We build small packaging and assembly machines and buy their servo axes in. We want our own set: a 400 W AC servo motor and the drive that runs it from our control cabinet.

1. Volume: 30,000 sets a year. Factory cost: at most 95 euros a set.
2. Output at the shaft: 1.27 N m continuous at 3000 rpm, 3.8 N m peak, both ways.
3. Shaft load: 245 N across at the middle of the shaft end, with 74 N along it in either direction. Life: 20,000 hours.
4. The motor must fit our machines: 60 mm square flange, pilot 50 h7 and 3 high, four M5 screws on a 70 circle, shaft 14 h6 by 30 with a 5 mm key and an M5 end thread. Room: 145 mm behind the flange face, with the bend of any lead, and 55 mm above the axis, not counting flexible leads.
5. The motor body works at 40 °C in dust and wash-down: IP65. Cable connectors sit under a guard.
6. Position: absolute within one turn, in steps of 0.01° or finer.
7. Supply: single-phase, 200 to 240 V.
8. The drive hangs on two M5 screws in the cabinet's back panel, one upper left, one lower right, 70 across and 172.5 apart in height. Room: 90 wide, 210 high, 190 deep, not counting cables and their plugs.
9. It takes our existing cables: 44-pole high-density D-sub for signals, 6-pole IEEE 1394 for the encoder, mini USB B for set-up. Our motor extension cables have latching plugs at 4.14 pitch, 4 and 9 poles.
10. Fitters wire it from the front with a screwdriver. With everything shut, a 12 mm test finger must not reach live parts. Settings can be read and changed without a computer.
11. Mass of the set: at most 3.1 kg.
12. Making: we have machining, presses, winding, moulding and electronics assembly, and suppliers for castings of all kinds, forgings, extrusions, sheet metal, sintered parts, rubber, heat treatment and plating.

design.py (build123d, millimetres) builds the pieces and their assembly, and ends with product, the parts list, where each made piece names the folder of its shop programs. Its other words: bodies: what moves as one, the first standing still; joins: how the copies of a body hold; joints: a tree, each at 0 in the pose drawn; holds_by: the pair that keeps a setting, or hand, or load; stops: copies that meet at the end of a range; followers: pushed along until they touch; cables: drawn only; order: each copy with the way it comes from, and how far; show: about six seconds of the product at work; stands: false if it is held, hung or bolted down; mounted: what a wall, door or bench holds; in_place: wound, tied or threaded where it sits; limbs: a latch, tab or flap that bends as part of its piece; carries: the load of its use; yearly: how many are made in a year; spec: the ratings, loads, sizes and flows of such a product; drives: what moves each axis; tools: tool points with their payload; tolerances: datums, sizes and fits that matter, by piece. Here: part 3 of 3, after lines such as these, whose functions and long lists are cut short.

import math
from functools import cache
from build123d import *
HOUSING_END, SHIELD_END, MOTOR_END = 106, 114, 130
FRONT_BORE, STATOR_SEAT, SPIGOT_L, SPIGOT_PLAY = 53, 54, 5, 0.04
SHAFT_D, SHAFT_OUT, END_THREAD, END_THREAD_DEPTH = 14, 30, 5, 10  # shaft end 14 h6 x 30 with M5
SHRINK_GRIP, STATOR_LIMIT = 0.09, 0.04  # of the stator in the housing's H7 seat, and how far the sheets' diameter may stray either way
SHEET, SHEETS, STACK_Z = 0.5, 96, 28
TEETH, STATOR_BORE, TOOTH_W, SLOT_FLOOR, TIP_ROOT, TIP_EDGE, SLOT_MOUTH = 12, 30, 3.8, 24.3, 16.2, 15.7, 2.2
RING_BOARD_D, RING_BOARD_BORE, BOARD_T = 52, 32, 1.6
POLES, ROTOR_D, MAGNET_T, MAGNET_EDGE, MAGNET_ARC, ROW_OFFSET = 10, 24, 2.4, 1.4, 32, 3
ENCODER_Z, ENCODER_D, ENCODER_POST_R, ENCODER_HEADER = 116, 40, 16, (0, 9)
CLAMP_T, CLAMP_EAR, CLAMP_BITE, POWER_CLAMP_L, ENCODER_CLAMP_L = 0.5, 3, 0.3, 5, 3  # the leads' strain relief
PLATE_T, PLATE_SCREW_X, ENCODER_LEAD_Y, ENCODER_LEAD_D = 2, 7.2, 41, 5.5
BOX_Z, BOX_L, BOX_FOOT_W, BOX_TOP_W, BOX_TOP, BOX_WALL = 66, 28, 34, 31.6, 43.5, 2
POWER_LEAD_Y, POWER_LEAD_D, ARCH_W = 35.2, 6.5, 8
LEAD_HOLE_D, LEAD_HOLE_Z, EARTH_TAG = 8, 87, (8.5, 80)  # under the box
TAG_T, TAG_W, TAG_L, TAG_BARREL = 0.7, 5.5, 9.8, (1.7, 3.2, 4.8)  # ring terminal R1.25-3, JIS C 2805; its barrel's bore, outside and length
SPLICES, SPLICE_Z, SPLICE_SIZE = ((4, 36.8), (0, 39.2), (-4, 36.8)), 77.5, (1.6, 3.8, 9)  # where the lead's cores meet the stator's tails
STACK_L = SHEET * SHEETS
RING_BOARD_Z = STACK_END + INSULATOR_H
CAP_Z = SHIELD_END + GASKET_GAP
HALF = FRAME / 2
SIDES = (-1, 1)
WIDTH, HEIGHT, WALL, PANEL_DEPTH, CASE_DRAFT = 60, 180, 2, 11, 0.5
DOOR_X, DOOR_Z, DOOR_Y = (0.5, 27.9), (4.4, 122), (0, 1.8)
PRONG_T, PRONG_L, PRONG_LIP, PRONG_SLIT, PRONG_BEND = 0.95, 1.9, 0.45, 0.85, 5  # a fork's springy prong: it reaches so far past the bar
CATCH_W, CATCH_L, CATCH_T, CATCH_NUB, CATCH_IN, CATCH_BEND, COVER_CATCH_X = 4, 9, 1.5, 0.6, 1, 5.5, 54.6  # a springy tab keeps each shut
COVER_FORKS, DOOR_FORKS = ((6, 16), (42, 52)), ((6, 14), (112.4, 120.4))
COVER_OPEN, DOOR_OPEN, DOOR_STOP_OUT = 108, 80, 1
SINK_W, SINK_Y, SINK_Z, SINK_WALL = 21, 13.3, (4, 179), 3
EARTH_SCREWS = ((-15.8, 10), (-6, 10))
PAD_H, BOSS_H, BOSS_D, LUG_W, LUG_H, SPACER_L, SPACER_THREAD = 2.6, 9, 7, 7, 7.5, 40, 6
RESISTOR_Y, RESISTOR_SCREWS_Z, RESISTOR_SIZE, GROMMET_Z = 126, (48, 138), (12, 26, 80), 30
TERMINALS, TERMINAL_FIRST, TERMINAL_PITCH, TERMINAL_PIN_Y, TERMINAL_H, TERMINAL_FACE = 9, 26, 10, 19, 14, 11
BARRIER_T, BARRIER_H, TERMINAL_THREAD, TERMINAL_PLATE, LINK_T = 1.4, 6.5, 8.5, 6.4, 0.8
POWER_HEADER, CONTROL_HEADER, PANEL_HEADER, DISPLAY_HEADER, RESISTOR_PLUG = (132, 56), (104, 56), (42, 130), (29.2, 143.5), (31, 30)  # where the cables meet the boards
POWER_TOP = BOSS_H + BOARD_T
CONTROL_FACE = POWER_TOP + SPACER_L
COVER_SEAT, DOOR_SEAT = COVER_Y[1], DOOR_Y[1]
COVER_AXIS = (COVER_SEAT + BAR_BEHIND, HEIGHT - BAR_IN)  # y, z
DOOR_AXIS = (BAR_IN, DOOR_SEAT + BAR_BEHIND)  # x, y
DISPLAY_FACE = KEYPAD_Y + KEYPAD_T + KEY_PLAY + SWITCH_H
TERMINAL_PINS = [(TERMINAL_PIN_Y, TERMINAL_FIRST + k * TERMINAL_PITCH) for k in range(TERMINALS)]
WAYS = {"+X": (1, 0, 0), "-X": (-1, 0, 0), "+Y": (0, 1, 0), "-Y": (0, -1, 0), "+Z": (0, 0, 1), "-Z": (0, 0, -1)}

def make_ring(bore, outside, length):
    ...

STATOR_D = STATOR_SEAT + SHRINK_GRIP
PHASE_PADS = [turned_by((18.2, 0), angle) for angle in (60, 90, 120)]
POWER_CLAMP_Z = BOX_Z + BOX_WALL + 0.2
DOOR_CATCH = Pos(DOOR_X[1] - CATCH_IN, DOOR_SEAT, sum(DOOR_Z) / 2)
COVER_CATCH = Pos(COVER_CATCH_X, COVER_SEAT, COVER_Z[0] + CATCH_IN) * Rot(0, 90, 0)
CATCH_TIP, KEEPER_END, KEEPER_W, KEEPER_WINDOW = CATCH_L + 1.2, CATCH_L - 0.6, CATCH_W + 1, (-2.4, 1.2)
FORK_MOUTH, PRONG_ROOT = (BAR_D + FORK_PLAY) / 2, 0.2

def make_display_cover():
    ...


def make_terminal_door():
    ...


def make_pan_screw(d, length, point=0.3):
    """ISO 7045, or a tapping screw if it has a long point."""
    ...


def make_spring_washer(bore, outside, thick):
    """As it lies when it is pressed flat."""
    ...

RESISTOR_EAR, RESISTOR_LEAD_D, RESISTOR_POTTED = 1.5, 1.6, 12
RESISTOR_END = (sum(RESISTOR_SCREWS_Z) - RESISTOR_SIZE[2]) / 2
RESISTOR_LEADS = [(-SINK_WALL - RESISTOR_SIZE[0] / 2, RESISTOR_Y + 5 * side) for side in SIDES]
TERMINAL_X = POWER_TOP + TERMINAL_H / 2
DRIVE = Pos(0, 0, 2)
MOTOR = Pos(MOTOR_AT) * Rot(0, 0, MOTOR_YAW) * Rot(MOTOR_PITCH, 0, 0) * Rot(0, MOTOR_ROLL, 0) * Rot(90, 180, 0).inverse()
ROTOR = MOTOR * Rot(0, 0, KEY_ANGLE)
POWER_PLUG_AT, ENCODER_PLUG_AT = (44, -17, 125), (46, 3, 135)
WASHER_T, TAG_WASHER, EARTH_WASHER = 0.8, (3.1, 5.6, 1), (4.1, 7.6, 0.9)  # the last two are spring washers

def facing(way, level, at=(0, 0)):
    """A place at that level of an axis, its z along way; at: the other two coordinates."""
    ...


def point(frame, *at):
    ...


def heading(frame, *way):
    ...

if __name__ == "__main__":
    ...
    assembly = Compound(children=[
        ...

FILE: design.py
        DRIVE * make_display_cover(),  # Display cover-1
        DRIVE * make_terminal_door(),  # Terminal door-1
        *[DRIVE * facing("-Y", SINK_Y + 0.1, at) * make_ring(4.3, 9, WASHER_T) for at in EARTH_SCREWS],  # Earth washer
        *[DRIVE * facing("-Y", SINK_Y + 0.1 - WASHER_T, at) * make_spring_washer(*EARTH_WASHER) for at in EARTH_SCREWS],  # Earth spring washer
        *[DRIVE * facing("-Y", SINK_Y + 0.1 - WASHER_T - EARTH_WASHER[2], at) * make_pan_screw(4, 8) for at in EARTH_SCREWS],  # Earth screw
    ])


# ---------------------------------------------------------------- the product
def copies(name, count, first=1):
    return [f"{name}-{k}" for k in range(first, first + count)]


def made(folder, material, finish, **more):
    return {"folder": folder, "material": material, "finish": finish, **more}


def bought(name, material, finish, grams, **more):
    return {"bought": name, "material": material, "finish": finish, "grams": grams, **more}


def put(names, frame, way, travel):
    return {"put": [names] if isinstance(names, str) else names, "from": heading(frame, *WAYS[way]), "travel": travel}


def cable(frame, d, finish, *points):
    """A cable through these points; at each it heads from the one before to the one after."""
    ways = [(Vector(points[min(k + 1, len(points) - 1)]) - Vector(p)).normalized() if k == 0 else (Vector(p) - Vector(points[k - 1])).normalized() if k == len(points) - 1
            else ((Vector(points[k + 1]) - Vector(p)).normalized() + (Vector(p) - Vector(points[k - 1])).normalized()).normalized() for k, p in enumerate(points)]
    return {"d": d, "finish": finish, "through": [["frame", point(frame, *p), heading(frame, *way)] for p, way in zip(points, ways)]}


def catch_limb(name, piece, place):
    low, high = point(place, -2 * CATCH_T, 0.3, -CATCH_W), point(place, 2 * CATCH_NUB, CATCH_TIP + 1, CATCH_W)
    return {"name": name, "of": piece, "box": [list(map(min, low, high)), list(map(max, low, high))], "at": point(DRIVE * place, -CATCH_T / 2, 0.3, 0), "axis": heading(place, 0, 0, 1), "range": [0, CATCH_BEND]}


def prong_limb(name, x):
    root, face = COVER_SEAT + PRONG_ROOT + 0.1, COVER_AXIS[1] - FORK_MOUTH
    return {"name": name, "of": "Display cover-1", "box": [[x[0] - 1, root, face - PRONG_T - 0.5], [x[1] + 1, COVER_AXIS[0] + PRONG_L + 0.5, face + PRONG_LIP + 0.1]],
            "at": point(DRIVE, sum(x) / 2, root, face - PRONG_T / 2), "axis": [-1, 0, 0], "range": [0, PRONG_BEND]}


PRONGS, PHASE_COLOURS = ("left prong", "right prong"), ("red plastic", "white plastic", "black plastic")
JACKET_END, SPLICE_END, TAG_Y = POWER_CLAMP_Z + POWER_CLAMP_L + 2, SPLICE_Z + SPLICE_SIZE[2], HALF + TAG_BARREL[1] / 2
STATOR_SHEETS, ROTOR_SHEETS, MAGNETS = copies("Stator lamination", SHEETS), copies("Rotor lamination", SHEETS), copies("Magnet", 2 * POLES)
COILS, LINERS, SEPARATORS = copies("Coil", TEETH), copies("Slot liner", TEETH), copies("Phase separator", TEETH)
SIGNAL_SOCKET, USB_SOCKET, ENCODER_SOCKET = ([f"{name} socket shell-1", f"{name} socket insert-1"] for name in ("Signal", "USB", "Encoder"))
FRONT_RINGS, REAR_RINGS = ([f"{name} bearing outer ring-1", f"{name} bearing inner ring-1"] for name in ("Front", "Rear"))
GREY, BLACK = "#73777f plastic", "#26272b plastic"
DSUB = "D-sub socket, 44 poles high density, right-angle, with jack posts"
USB = "mini USB B socket, surface mount"
FIREWIRE = "IEEE 1394 socket, 6 poles, upright right-angle"
RESISTOR = "aluminium-clad braking resistor 50 ohm 40 W, with built-in thermal fuse 216 C 10 A"
SHAFT_SEAL = "rotary shaft seal 15 x 24 x 5, type A, fkm"
KEY_SWITCH = "tactile switch 6 x 6 x 4.3, surface mount, 1.6 N"

product = {
    "name": "AC servo motor with drive",
    "yearly": 30000,
    "stands": False,
    "mounted": ["Front flange-1", "Heat sink-1"],  # on two different hosts
    "pieces": {
        "Housing": made("housing", "aluminium 6063-T6", "anodised aluminium"),
        "Front flange": made("front_flange", "aluminium A380", "aluminium"),
        "Rear shield": made("rear_shield", "aluminium A380", "aluminium"),
        "Shaft": made("shaft", "steel C45", "bright steel"),
        "Rotor lamination": made("rotor_lamination", "electrical steel M400-50A", "steel"),
        "Stator lamination": made("stator_lamination", "electrical steel M400-50A", "steel"),
        "Balance plate": made("balance_plate", "aluminium 5052-H32", "aluminium"),
        "Magnet holder": made("magnet_holder", "brass C360", "brass"),
        "End insulator": made("end_insulator", "PPS-GF40", "#cdbb96 plastic"),
        "Phase separator": made("phase_separator", "PPS-GF40", "#cdbb96 plastic"),
        "Connection board": made("connection_board", "FR4", "green plastic"),
        "Encoder board": made("encoder_board", "FR4", "green plastic"),
        "Encoder cap": made("encoder_cap", "PBT-GF30 V0", BLACK),
        "Wire bridge": made("wire_bridge", "PBT-GF30 V0", BLACK),
        "Lead plate": made("lead_plate", "PBT-GF30 V0", BLACK),
        "Cap gasket": made("cap_gasket", "rubber NBR", "black rubber"),
        "Power box": made("power_box", "PBT-GF30 V0", BLACK),
        "Box seal": made("box_seal", "rubber NBR", "black rubber"),
        "Heat sink": made("heat_sink", "aluminium A380", "aluminium"),
        "Insulating sheet": made("insulating_sheet", "PC V0", "black plastic"),
        "Power board": made("power_board", "FR4", "green plastic"),
        "Control board": made("control_board", "FR4", "green plastic"),
        "Display board": made("display_board", "FR4", "green plastic"),
        "Case": made("case", "PC-ABS V0", GREY),
        "Front panel": made("front_panel", "PC-ABS V0", GREY),
        "Terminal door": made("terminal_door", "PC-ABS V0", GREY),
        "Slot blank": made("slot_blank", "PC-ABS V0", GREY),
        "Display cover": made("display_cover", "PC V0", "#08080a plastic"),
        "Keypad": made("keypad", "silicone", "dark grey rubber"),
        "Rating label": made("rating_label", "PET", "#c3ccd8 plastic"),
        "Coil": bought("enamelled copper wire 0.53, class F, 44 turns a motor coil", "copper", "copper", 10.7),  # the wire is bought, and wound on the tooth
        "Slot liner": bought("aramid slot liner 0.2, creased", "aramid paper", "#e8dcb0 plastic", 0.35),
        "Magnet": bought("NdFeB arc magnet N48SH, 24 long, nickel-plated", "NdFeB", "nickel", 2.7),
        "Magnet band": bought("glass banding tape with resin, 0.2 thick", "glass fibre", "#c9b877 plastic", 1.6),
        "Encoder magnet": bought("NdFeB disc magnet 6 x 2.5, magnetised across", "NdFeB", "nickel", 0.5),
        "Key": bought("parallel key DIN6885 C 5 x 5 x 20, steel C45", "steel C45", "bright steel", 3.8),
        "Front bearing outer ring": {"bought": "BEARING 6202"},
        "Front bearing inner ring": {"bought": "BEARING 6202"},
        "Rear bearing outer ring": {"bought": "BEARING 6000"},
        "Rear bearing inner ring": {"bought": "BEARING 6000"},
        "Bore circlip": bought("bore circlip DIN 472 35 x 1.5, groove 37 x 1.6", "spring steel", "blackened spring steel", 3.3),
        "Shaft circlip": bought("shaft circlip DIN 471 15 x 1, groove 14.3 x 1.1", "spring steel", "blackened spring steel", 0.7),
        "Wave washer": bought("wave spring washer for bearing 6000, 25.6 x 21.4 x 0.3, 40 N", "spring steel", "bright steel", 0.4, flexible=True),  # 3.2 high when free; it gives its 40 N as drawn
        "Shaft seal": bought(SHAFT_SEAL, "rubber FKM", "#a8502f rubber", 2.8),
        "Garter spring": bought(SHAFT_SEAL, "stainless steel", "stainless steel", 0.2),
        "Front O-ring": {"bought": "ORING 51x1"},
        "Rear O-ring": {"bought": "ORING 52x1"},
        "End screw": {"bought": "ISO4762 M3x12", "finish": "steel"},
        "Encoder screw": {"bought": "ISO7045 M2.5x6"},
        "Cap screw": {"bought": "ISO7045 M3x10", "finish": "blackened steel"},
        "Plate screw": {"bought": "TAPPING 2.2x9.5", "finish": "blackened steel"},
        "Box screw": {"bought": "ISO7045 M2.5x10", "finish": "blackened steel"},
        "Earth tag": bought("crimp ring terminal R1.25-3, bare", "copper, tinned", "tin", 0.35),
        "Earth tag washer": bought("spring lock washer M3, DIN 7980, square section, 3.1 x 5.6 x 1", "zinc steel", "zinc steel", 0.1),
        "Earth tag screw": {"bought": "ISO7045 M3x6"},
        "Splice": bought("parallel crimp splice P1.25 in a heat-shrink sleeve, 600 V 19 A", "copper, tinned", "black plastic", 0.4),
        "Power lead clamp": bought("one-ear crimp clamp for a 6.5 lead, 5 wide", "stainless steel", "stainless steel", 0.5),
        "Encoder lead clamp": bought("one-ear crimp clamp for a 5.5 lead, 3 wide", "stainless steel", "stainless steel", 0.3),
        "Power plug": bought("latching cable plug, 4 poles, 4.14 pitch, 600 V 9 A", "PA6 V0", "white plastic", 4),
        "Encoder plug": bought("latching cable plug, 9 poles, 4.14 pitch, 600 V 9 A", "PA6 V0", "white plastic", 7),
        "Braking resistor": bought(RESISTOR, "aluminium", "aluminium", 24),
        "Braking resistor core": bought(RESISTOR, "ceramic", "white ceramic", 36),
        "Resistor screw": {"bought": "ISO7045 M3x6"},
        "Grommet": bought("rubber grommet for an 8 mm hole, 8 x 5, 3 mm panel", "rubber", "black rubber", 0.4),
        "Power module": bought("intelligent power module STGIPS15C60-H, 600 V 15 A, SDIP-25L", "epoxy on ceramic", "black plastic", 14),
        "Module screw": {"bought": "ISO7045 M3x10"},
        "Bridge rectifier": bought("bridge rectifier GBU8K, 800 V 8 A", "epoxy", "black plastic", 4),
        "Bridge screw": {"bought": "ISO7045 M3x8"},
        "Terminal strip": bought("barrier terminal strip, 9 poles, right-angle, 10 pitch, 600 V 20 A", "PA6 V0 and brass", "black plastic", 30,
                                 threads=[{"male": False, "d": 3, "pitch": 0.5, "from": [TERMINAL_X, TERMINAL_FACE, z], "to": [TERMINAL_X, TERMINAL_FACE + TERMINAL_THREAD, z]} for _, z in TERMINAL_PINS]),
        "Terminal link": bought("over-barrier jumper for a barrier strip, 2 poles, 10 pitch, 20 A", "brass, tinned", "tin", 1.2),
        "Terminal plate": bought("square wire clamp plate for an M3 terminal screw, 6.4 x 0.8, captive", "zinc steel", "zinc steel", 0.2),
        "Gap pad": bought("thermal gap pad 10 x 10 x 2.5, self-adhesive, 10 kV", "silicone", "blue rubber", 0.6),
        "Terminal screw": {"bought": "ISO7045 M3x8"},
        "Board screw": {"bought": "ISO7045 M3x6"},
        "Spacer": bought("male-female hexagon standoff M3 x 40 + 6, 5.5 across flats, brass", "brass", "brass", 8.91,
                         threads=[{"male": True, "d": 3, "pitch": 0.5, "from": [0, 0, -0.75], "to": [0, 0, -SPACER_THREAD]}, {"male": False, "d": 3, "pitch": 0.5, "from": [0, 0, SPACER_L], "to": [0, 0, SPACER_L - SPACER_THREAD]}]),
        "Signal socket shell": bought(DSUB, "steel, nickel-plated", "nickel", 6),
        "Signal socket insert": bought(DSUB, "PBT-GF30 V0", "black plastic", 14),
        "USB socket shell": bought(USB, "steel, nickel-plated", "nickel", 0.6),
        "USB socket insert": bought(USB, "PBT-GF30 V0", "black plastic", 0.2),
        "Encoder socket shell": bought(FIREWIRE, "steel, nickel-plated", "nickel", 2.2),
        "Encoder socket insert": bought(FIREWIRE, "PBT-GF30 V0", "black plastic", 0.9),
        "Case screw": {"bought": "ISO7045 M3x8"},
        "Key switch": bought(KEY_SWITCH, "pa6", "black plastic", 0.25),
        "Key switch button": bought(KEY_SWITCH, "pom", "grey plastic", 0.025),
        "Display screw": {"bought": "TAPPING 2.2x9.5"},
        "Earth washer": {"bought": "ISO7089 M4"},
        "Earth spring washer": bought("spring lock washer M4, DIN 127 B, 4.1 x 7.6 x 0.9", "zinc steel", "zinc steel", 0.19),
        "Earth screw": {"bought": "ISO7045 M4x8", "finish": "nickel"},
    },
    "bodies": {
        "frame": [],
        "rotor": ["Shaft-1", "Key-1", "Shaft circlip-1", FRONT_RINGS[1], REAR_RINGS[1], *ROTOR_SHEETS, *MAGNETS, "Magnet band-1", *copies("Balance plate", 2), "Magnet holder-1", "Encoder magnet-1"],
        "cover": ["Display cover-1"],
        "door": ["Terminal door-1"],
    },

    "joins": [
        *[[a, b, "glue"] for stack in (STATOR_SHEETS, ROTOR_SHEETS) for a, b in zip(stack, stack[1:])],  # the sheets carry a bonding varnish
        *[[sheet, "Housing-1", "press"] for sheet in STATOR_SHEETS],  # the bonded stack is shrunk into the housing at 160 C
        *[[sheet, "Housing-1", "glue"] for sheet in STATOR_SHEETS],  # it goes in wet with retaining compound rated for 180 C, which carries the torque when the warm housing has lost its grip
        *[[sheet, "Shaft-1", "press"] for sheet in ROTOR_SHEETS],  # on a knurl
        *[[magnet, f"Balance plate-{1 + k // POLES}", "glue"] for k, magnet in enumerate(MAGNETS)],  # each is glued to all 48 sheets under it as well, between their ribs
        *[[magnet, "Magnet band-1", "glue"] for magnet in MAGNETS],
        ["Balance plate-1", ROTOR_SHEETS[0], "glue"], ["Balance plate-2", ROTOR_SHEETS[-1], "glue"],
        ["End insulator-1", STATOR_SHEETS[0], "glue"], ["End insulator-2", STATOR_SHEETS[-1], "glue"],  # the wound stator is dipped in varnish
        *[[coil, other, "glue"] for coil, liner in zip(COILS, LINERS) for other in (liner, "End insulator-1")],
        *[[separator, liner, "glue"] for separator, liner in zip(SEPARATORS, LINERS)],
        *[[coil, "Connection board-1", "solder"] for coil in COILS],
        ["Key-1", "Shaft-1", "press"], [FRONT_RINGS[1], "Shaft-1", "press"], [REAR_RINGS[1], "Shaft-1", "press"], [FRONT_RINGS[0], "Front flange-1", "press"],
        [FRONT_RINGS[0], "Front flange-1", "glue"],  # pressed in with retaining compound, which holds it against creep and thrust when the warm seat has lost its grip
        ["Shaft seal-1", "Front flange-1", "press"], ["Magnet holder-1", "Shaft-1", "glue"], ["Encoder magnet-1", "Magnet holder-1", "glue"],
        ["Bore circlip-1", "Front flange-1", "snap"], ["Shaft circlip-1", "Shaft-1", "snap"],
        ["Wire bridge-1", "Encoder cap-1", "glue"],
        ["Insulating sheet-1", "Heat sink-1", "glue"], *[[pad, "Heat sink-1", "glue"] for pad in copies("Gap pad", 2)], ["Rating label-1", "Case-1", "glue"], ["Grommet-1", "Heat sink-1", "snap"],
        *[[part, "Power board-1", "solder"] for part in ("Power module-1", "Bridge rectifier-1", "Terminal strip-1")],
        *[[part, "Control board-1", "solder"] for part in (SIGNAL_SOCKET[1], USB_SOCKET[0], ENCODER_SOCKET[0])],
        *[[switch, "Display board-1", "solder"] for switch in copies("Key switch", 4)],
        ["Front panel-1", "Case-1", "snap"], *[[piece, "Front panel-1", "snap"] for piece in ("Slot blank-1", "Terminal door-1", "Display cover-1")],  # door and cover snap on their bars and still turn
    ],
    "tolerances": {
        "Housing": {"features": [{"at": [0, 0, STACK_Z + STACK_L / 2], "d": STATOR_SEAT, "size": "H7"}]},
        "Stator lamination": {"features": [{"at": [STATOR_D / 2, 0, SHEET / 2], "size": [-STATOR_LIMIT, STATOR_LIMIT]}]},
    },
    "joints": [
        {"name": "shaft", "type": "hinge", "on": "frame", "moves": "rotor", "at": point(MOTOR, 0, 0, 0), "axis": heading(MOTOR, 0, 0, -1)},
        {"name": "cover", "type": "hinge", "on": "frame", "moves": "cover", "at": point(DRIVE, WIDTH / 2, *COVER_AXIS), "axis": [-1, 0, 0], "range": [0, COVER_OPEN], "holds_by": ["Display cover-1", "Front panel-1"]},
        {"name": "door", "type": "hinge", "on": "frame", "moves": "door", "at": point(DRIVE, *DOOR_AXIS, sum(DOOR_Z) / 2), "axis": [0, 0, -1], "range": [0, DOOR_OPEN], "holds_by": "hand"},
    ],
    # Each catch holds its flap shut. From 50 degrees the cover's springy prongs pinch the ribs of its bars, and past 90 they hold it against its stop.
    "limbs": [catch_limb("cover catch", "Display cover-1", COVER_CATCH), catch_limb("door catch", "Terminal door-1", DOOR_CATCH), *map(prong_limb, PRONGS, COVER_FORKS)],
    "followers": [{"joint": limb, "between": [limb, "Front panel-1"], "toward": -1} for limb in ("cover catch", "door catch", *PRONGS)],
    "stops": [{"joint": joint, "at": at, "between": [piece, "Front panel-1"]} for joint, piece, wide in (("cover", "Display cover-1", COVER_OPEN), ("door", "Terminal door-1", DOOR_OPEN)) for at in (0, wide)],
    # 10 poles, 4 x 44 turns a phase and 0.26 mWb a tooth, warm, give 0.468 N m/A: 1.27 N m at 2.72 A, and 3.87 N m at 9 A, where the teeth saturate.
    # A phase has 1.7 ohm, and the hot winding loses 54 W. Peak torque at 3000 rpm takes about 145 V, and 6000 rpm unloaded 170 V.
    "drives": [{"joint": "shaft", "by": [COILS[0], MAGNETS[0]], "rated": 1.27, "peak": 3.8, "speed": 18000, "brake": False}],
    "tools": [{"on": "Shaft-1", "at": point(MOTOR, 0, 0, -SHAFT_OUT / 2), "payload_kg": 25}],
    "carries": [{"on": ["Shaft-1"], "newtons": 245}],
    # Mains: 230 V, 4 A, at terminals L and N, earth on the heat sink's two screws; a 1500 A ceramic fuse, bridge, precharge PTC and relay make the 325 V bus, which has a bleeder and a lamp.
    # Bus: feeds the power module (15 A) and, by the link from P+ to D, two leads and the brake switch, the braking resistor (7.6 A); a flyback module gives 15 V 0.67 A for the gates, and an isolating converter 5 V 2 A for the logic.
    # Motor: terminals U, V, W, the machine's extension cable, the power plug and lead (4 x 0.75 mm2), three splices and the stator's tails to the connection board; the fourth core, the longest, to the earth tag.
    # Encoder: 5 V 0.1 A and one RS-485 pair from the encoder socket, by the machine's extension cable, the encoder plug and lead, to the encoder board; the screen is earthed by the boards' screws at both ends.
    # Enable and stop: isolated inputs of the signal socket; the logic array then blocks all six gate signals. A 20-way ribbon joins power and control boards, and ten wires in a sleeve go on to the display.
    "cables": [
        cable(MOTOR, POWER_LEAD_D, "black rubber", (0, POWER_LEAD_Y, JACKET_END), (0, POWER_LEAD_Y, BOX_Z - 1), (6, 35.4, 54), (25, 32, 42), (43, 23.5, 37), (51.5, 7, 44), (49, -11, 68), (*POWER_PLUG_AT[:2], 105), POWER_PLUG_AT),
        cable(MOTOR, ENCODER_LEAD_D, "black rubber", (0, ENCODER_LEAD_Y, CAP_Z + ENCODER_CLAMP_L + 0.5), (0, ENCODER_LEAD_Y, SHIELD_END - 3), (0, 48, 98), (5.5, 52, 80), (19, 42.5, 62), (36, 26, 53), (45, 12, 60), (46.5, 4, 82), (*ENCODER_PLUG_AT[:2], 112), ENCODER_PLUG_AT),
        *[cable(MOTOR, 1.5, colour, (x / 2, (y + POWER_LEAD_Y) / 2, JACKET_END), (x, y, SPLICE_Z + 0.5), (x, y, SPLICE_END - 1)) for (x, y), colour in zip(SPLICES, PHASE_COLOURS)],
        *[cable(MOTOR, 1.5, colour, (u, v, SPLICE_Z + 1), (u, v, SPLICE_END - 0.5), (x / 5, (v + HALF) / 2 + 1, LEAD_HOLE_Z + 1.2), (x / 5, 27.5, LEAD_HOLE_Z + 1.2), (0.75 * x, y + 3.5, 90), (x, y, RING_BOARD_Z + BOARD_T))
          for (u, v), (x, y), colour in zip(SPLICES, PHASE_PADS, PHASE_COLOURS)],  # the tails are drawn through the box's seal before the rear shield goes on
        cable(MOTOR, 1.5, "green plastic", (-1.4, POWER_LEAD_Y - 1.6, JACKET_END), (-6, 33.8, 76.4), (-11, 38.5, 78), (-12.6, 36.5, 81.5), (-9.5, 32.8, 81.5), (EARTH_TAG[0] - TAG_L - 2, TAG_Y, EARTH_TAG[1]),
              (EARTH_TAG[0] - TAG_L + TAG_BARREL[2], TAG_Y, EARTH_TAG[1])),
        cable(MOTOR, 2, "grey plastic", (0, ENCODER_LEAD_Y, CAP_Z + ENCODER_CLAMP_L + 0.5), (0, 37, 120.8), (0, 25, 120.8), (0, 19, 122), (7, 11, 125), (10, -1, 125.5), (0, -9, 125.5), (-8, -1, 126), (-3.5, 7, 126),
              (*ENCODER_HEADER, ENCODER_Z + BOARD_T + 4.5)),  # its loop lets the cap come off
        cable(DRIVE, 1, "grey plastic", (POWER_TOP + 9.1, *POWER_HEADER), (POWER_TOP + 17, POWER_HEADER[0] + 1, POWER_HEADER[1]), (40, 133, POWER_HEADER[1]), (45, 125, POWER_HEADER[1]),
              (39, 118, CONTROL_HEADER[1]), (29, 115, CONTROL_HEADER[1]), (26, 108, CONTROL_HEADER[1]), (CONTROL_FACE - 17, *CONTROL_HEADER), (CONTROL_FACE - 9.1, *CONTROL_HEADER)),
        cable(DRIVE, 3.2, "white plastic", (CONTROL_FACE - 3.6, *PANEL_HEADER), (41, 43, 130.5), (35, 54, 136), (37, 65, 148), (41, 60, 163), (41, 45, 165), (35, 33, 152),
              (DISPLAY_HEADER[0], 22, DISPLAY_HEADER[1]), (DISPLAY_HEADER[0], DISPLAY_FACE + BOARD_T + 3.6, DISPLAY_HEADER[1])),  # its loop lets the front panel come off
        *[cable(DRIVE, RESISTOR_LEAD_D, "white rubber", *[(*lead, RESISTOR_END + z) for z in (RESISTOR_POTTED, 0, -2)], (-10, RESISTOR_Y + side, 37), (-5, RESISTOR_Y + side, GROMMET_Z), (1.5, RESISTOR_Y + side, GROMMET_Z), (5, 116, 26 - side),
                (4, 56, 24 - side), (4.5, 42 + side, 13), (10, 40 + side, 7.5), (24, 38 + side, 11), (29, RESISTOR_PLUG[0] + 2 * side, 22 + 3 * side), (POWER_TOP + 10, RESISTOR_PLUG[0], RESISTOR_PLUG[1] + 4 * side)) for side, lead in zip(SIDES, RESISTOR_LEADS)],
    ],
    "order": [
        {"group": "stator", "steps": [
            {"put": [STATOR_SHEETS[0]]},
            *[put(sheet, MOTOR, "+Z", 5) for sheet in STATOR_SHEETS[1:]],
            put("End insulator-1", MOTOR, "-Z", 10), put("End insulator-2", MOTOR, "+Z", 10), put(LINERS, MOTOR, "+Z", 60),
            {"put": COILS, "in_place": "wound"}, put(SEPARATORS, MOTOR, "+Z", 65), put("Connection board-1", MOTOR, "+Z", 10)]},
        {"group": "rotor pack", "steps": [
            {"put": ["Balance plate-1"]},
            *[put(sheet, MOTOR, "+Z", 5) for sheet in ROTOR_SHEETS[:SHEETS // 2]], put(MAGNETS[:POLES], MOTOR, "+Z", 30),
            *[put(sheet, MOTOR, "+Z", 5) for sheet in ROTOR_SHEETS[SHEETS // 2:]], put(MAGNETS[POLES:], MOTOR, "+Z", 30), put("Balance plate-2", MOTOR, "+Z", 5), {"put": ["Magnet band-1"], "in_place": "wound"}]},
        {"group": "front end", "steps": [
            {"put": ["Shaft-1"]}, put(FRONT_RINGS, MOTOR, "-Z", 50), put("Shaft circlip-1", MOTOR, "-Z", 40), put("Front flange-1", MOTOR, "-Z", 55), put("Bore circlip-1", MOTOR, "+Z", 100),
            put("@rotor pack", MOTOR, "+Z", 90), put(REAR_RINGS, MOTOR, "+Z", 20), put("Front O-ring-1", MOTOR, "+Z", 105)]},
        {"group": "rear end", "steps": [{"put": ["Rear shield-1"]}, put("Wave washer-1", MOTOR, "-Z", 15), put("Rear O-ring-1", MOTOR, "-Z", 15)]},
        {"group": "cap", "steps": [{"put": ["Encoder cap-1"]}, put("Wire bridge-1", MOTOR, "-Z", 5)]},
        {"group": "motor", "steps": [
            {"put": ["Housing-1"]}, put("@stator", MOTOR, "+Z", 90), put("Box seal-1", MOTOR, "+Y", 10), put("@front end", MOTOR, "-Z", 110), put(copies("End screw", 4), MOTOR, "-Z", 20),
            put("@rear end", MOTOR, "+Z", 20), put(copies("End screw", 4, 5), MOTOR, "+Z", 20), put(["Shaft seal-1", "Garter spring-1"], MOTOR, "-Z", 40), put("Key-1", ROTOR, "+Y", 10),
            put("Magnet holder-1", MOTOR, "+Z", 15), put("Encoder magnet-1", MOTOR, "+Z", 10), put("Encoder board-1", MOTOR, "+Z", 10), put(copies("Encoder screw", 3), MOTOR, "+Z", 10),
            put("Cap gasket-1", MOTOR, "+Z", 15), put("Encoder lead clamp-1", MOTOR, "+Z", 10), put("@cap", MOTOR, "+Z", 20), put(copies("Cap screw", 4), MOTOR, "+Z", 25), put("Lead plate-1", MOTOR, "-Z", 10), put(copies("Plate screw", 2), MOTOR, "-Z", 15),
            put("Earth tag-1", MOTOR, "+Y", 10), put("Earth tag washer-1", MOTOR, "+Y", 10), put("Earth tag screw-1", MOTOR, "+Y", 10),
            put("Power lead clamp-1", MOTOR, "+Z", 5), put(copies("Splice", 3), MOTOR, "+Y", 10), put("Power box-1", MOTOR, "+Y", 15), put(copies("Box screw", 4), MOTOR, "+Y", 20),
            put(["Power plug-1", "Encoder plug-1"], MOTOR, "+Z", 30)]},
        {"group": "power stage", "steps": [
            {"put": ["Power board-1"]}, put(["Power module-1", "Bridge rectifier-1"], DRIVE, "-X", 10), put("Terminal strip-1", DRIVE, "+X", 10), put("Terminal link-1", DRIVE, "-Y", 10),
            put(copies("Terminal plate", TERMINALS), DRIVE, "-Y", 15), put(copies("Terminal screw", TERMINALS), DRIVE, "-Y", 20)]},
        {"group": "controller", "steps": [{"put": ["Control board-1"]}, *[put(socket, DRIVE, "-X", 10) for socket in (SIGNAL_SOCKET, USB_SOCKET, ENCODER_SOCKET)]]},
        {"group": "display", "steps": [{"put": ["Display board-1"]}, *[put([f"Key switch-{k}", f"Key switch button-{k}"], DRIVE, "-Y", 10) for k in range(1, 5)]]},
        {"group": "front", "steps": [
            {"put": ["Front panel-1"]}, put("Keypad-1", DRIVE, "+Y", 25), put("@display", DRIVE, "+Y", 25), put(copies("Display screw", 2), DRIVE, "+Y", 20), put("Slot blank-1", DRIVE, "-Y", 10)]},
        {"put": ["Heat sink-1"]}, put("Grommet-1", DRIVE, "+X", 10), put(["Braking resistor-1", "Braking resistor core-1"], DRIVE, "-X", 25), put(copies("Resistor screw", 2), DRIVE, "-X", 25), put("Insulating sheet-1", DRIVE, "+X", 65),
        put(copies("Gap pad", 2), DRIVE, "+X", 65), put("@power stage", DRIVE, "+X", 65), put([*copies("Module screw", 2), "Bridge screw-1", *copies("Board screw", 3), *copies("Spacer", 4)], DRIVE, "+X", 65),
        put("@controller", DRIVE, "+X", 30), put(copies("Board screw", 4, 4), DRIVE, "+X", 15), put("Case-1", DRIVE, "+X", 65),
        put(copies("Case screw", 2), DRIVE, "+Z", 15), put(copies("Case screw", 2, 3), DRIVE, "-Z", 15), put("@front", DRIVE, "-Y", 30),
        put("Terminal door-1", DRIVE, "-Y", 15), put("Display cover-1", DRIVE, "-Y", 15), put(copies("Earth washer", 2), DRIVE, "-Y", 20), put(copies("Earth spring washer", 2), DRIVE, "-Y", 20),
        put(copies("Earth screw", 2), DRIVE, "-Y", 25), put("Rating label-1", DRIVE, "+X", 5),
        put("@motor", MOTOR, "-Z", 20),  # the motor is packed with the drive, not fitted to it
    ],
    "show": [
        {"move": {"cover": COVER_OPEN - 2, "door": DOOR_OPEN - 5}, "seconds": 1}, {"light": True, "seconds": 0.3}, {"move": {"shaft": 90}, "seconds": 0.6}, {"move": {"shaft": -180}, "seconds": 0.8},
        {"move": {"shaft": 1080}, "seconds": 2.3, "steady": True}, {"move": {"cover": 0, "door": 0}, "seconds": 1},
    ],
    "spec": {"grams": 2800, "volts": 230, "watts": 400, "mates": [["Front flange-1", "PCD 70"], ["Shaft-1", "M5"]],
             "loads": [{"on": "Shaft-1", "newtons": 74, "way": heading(MOTOR, 0, 0, 1), "at": point(MOTOR, 0, 0, -SHAFT_OUT)}, {"joint": "shaft", "newton_metres": 3.8}]},
}
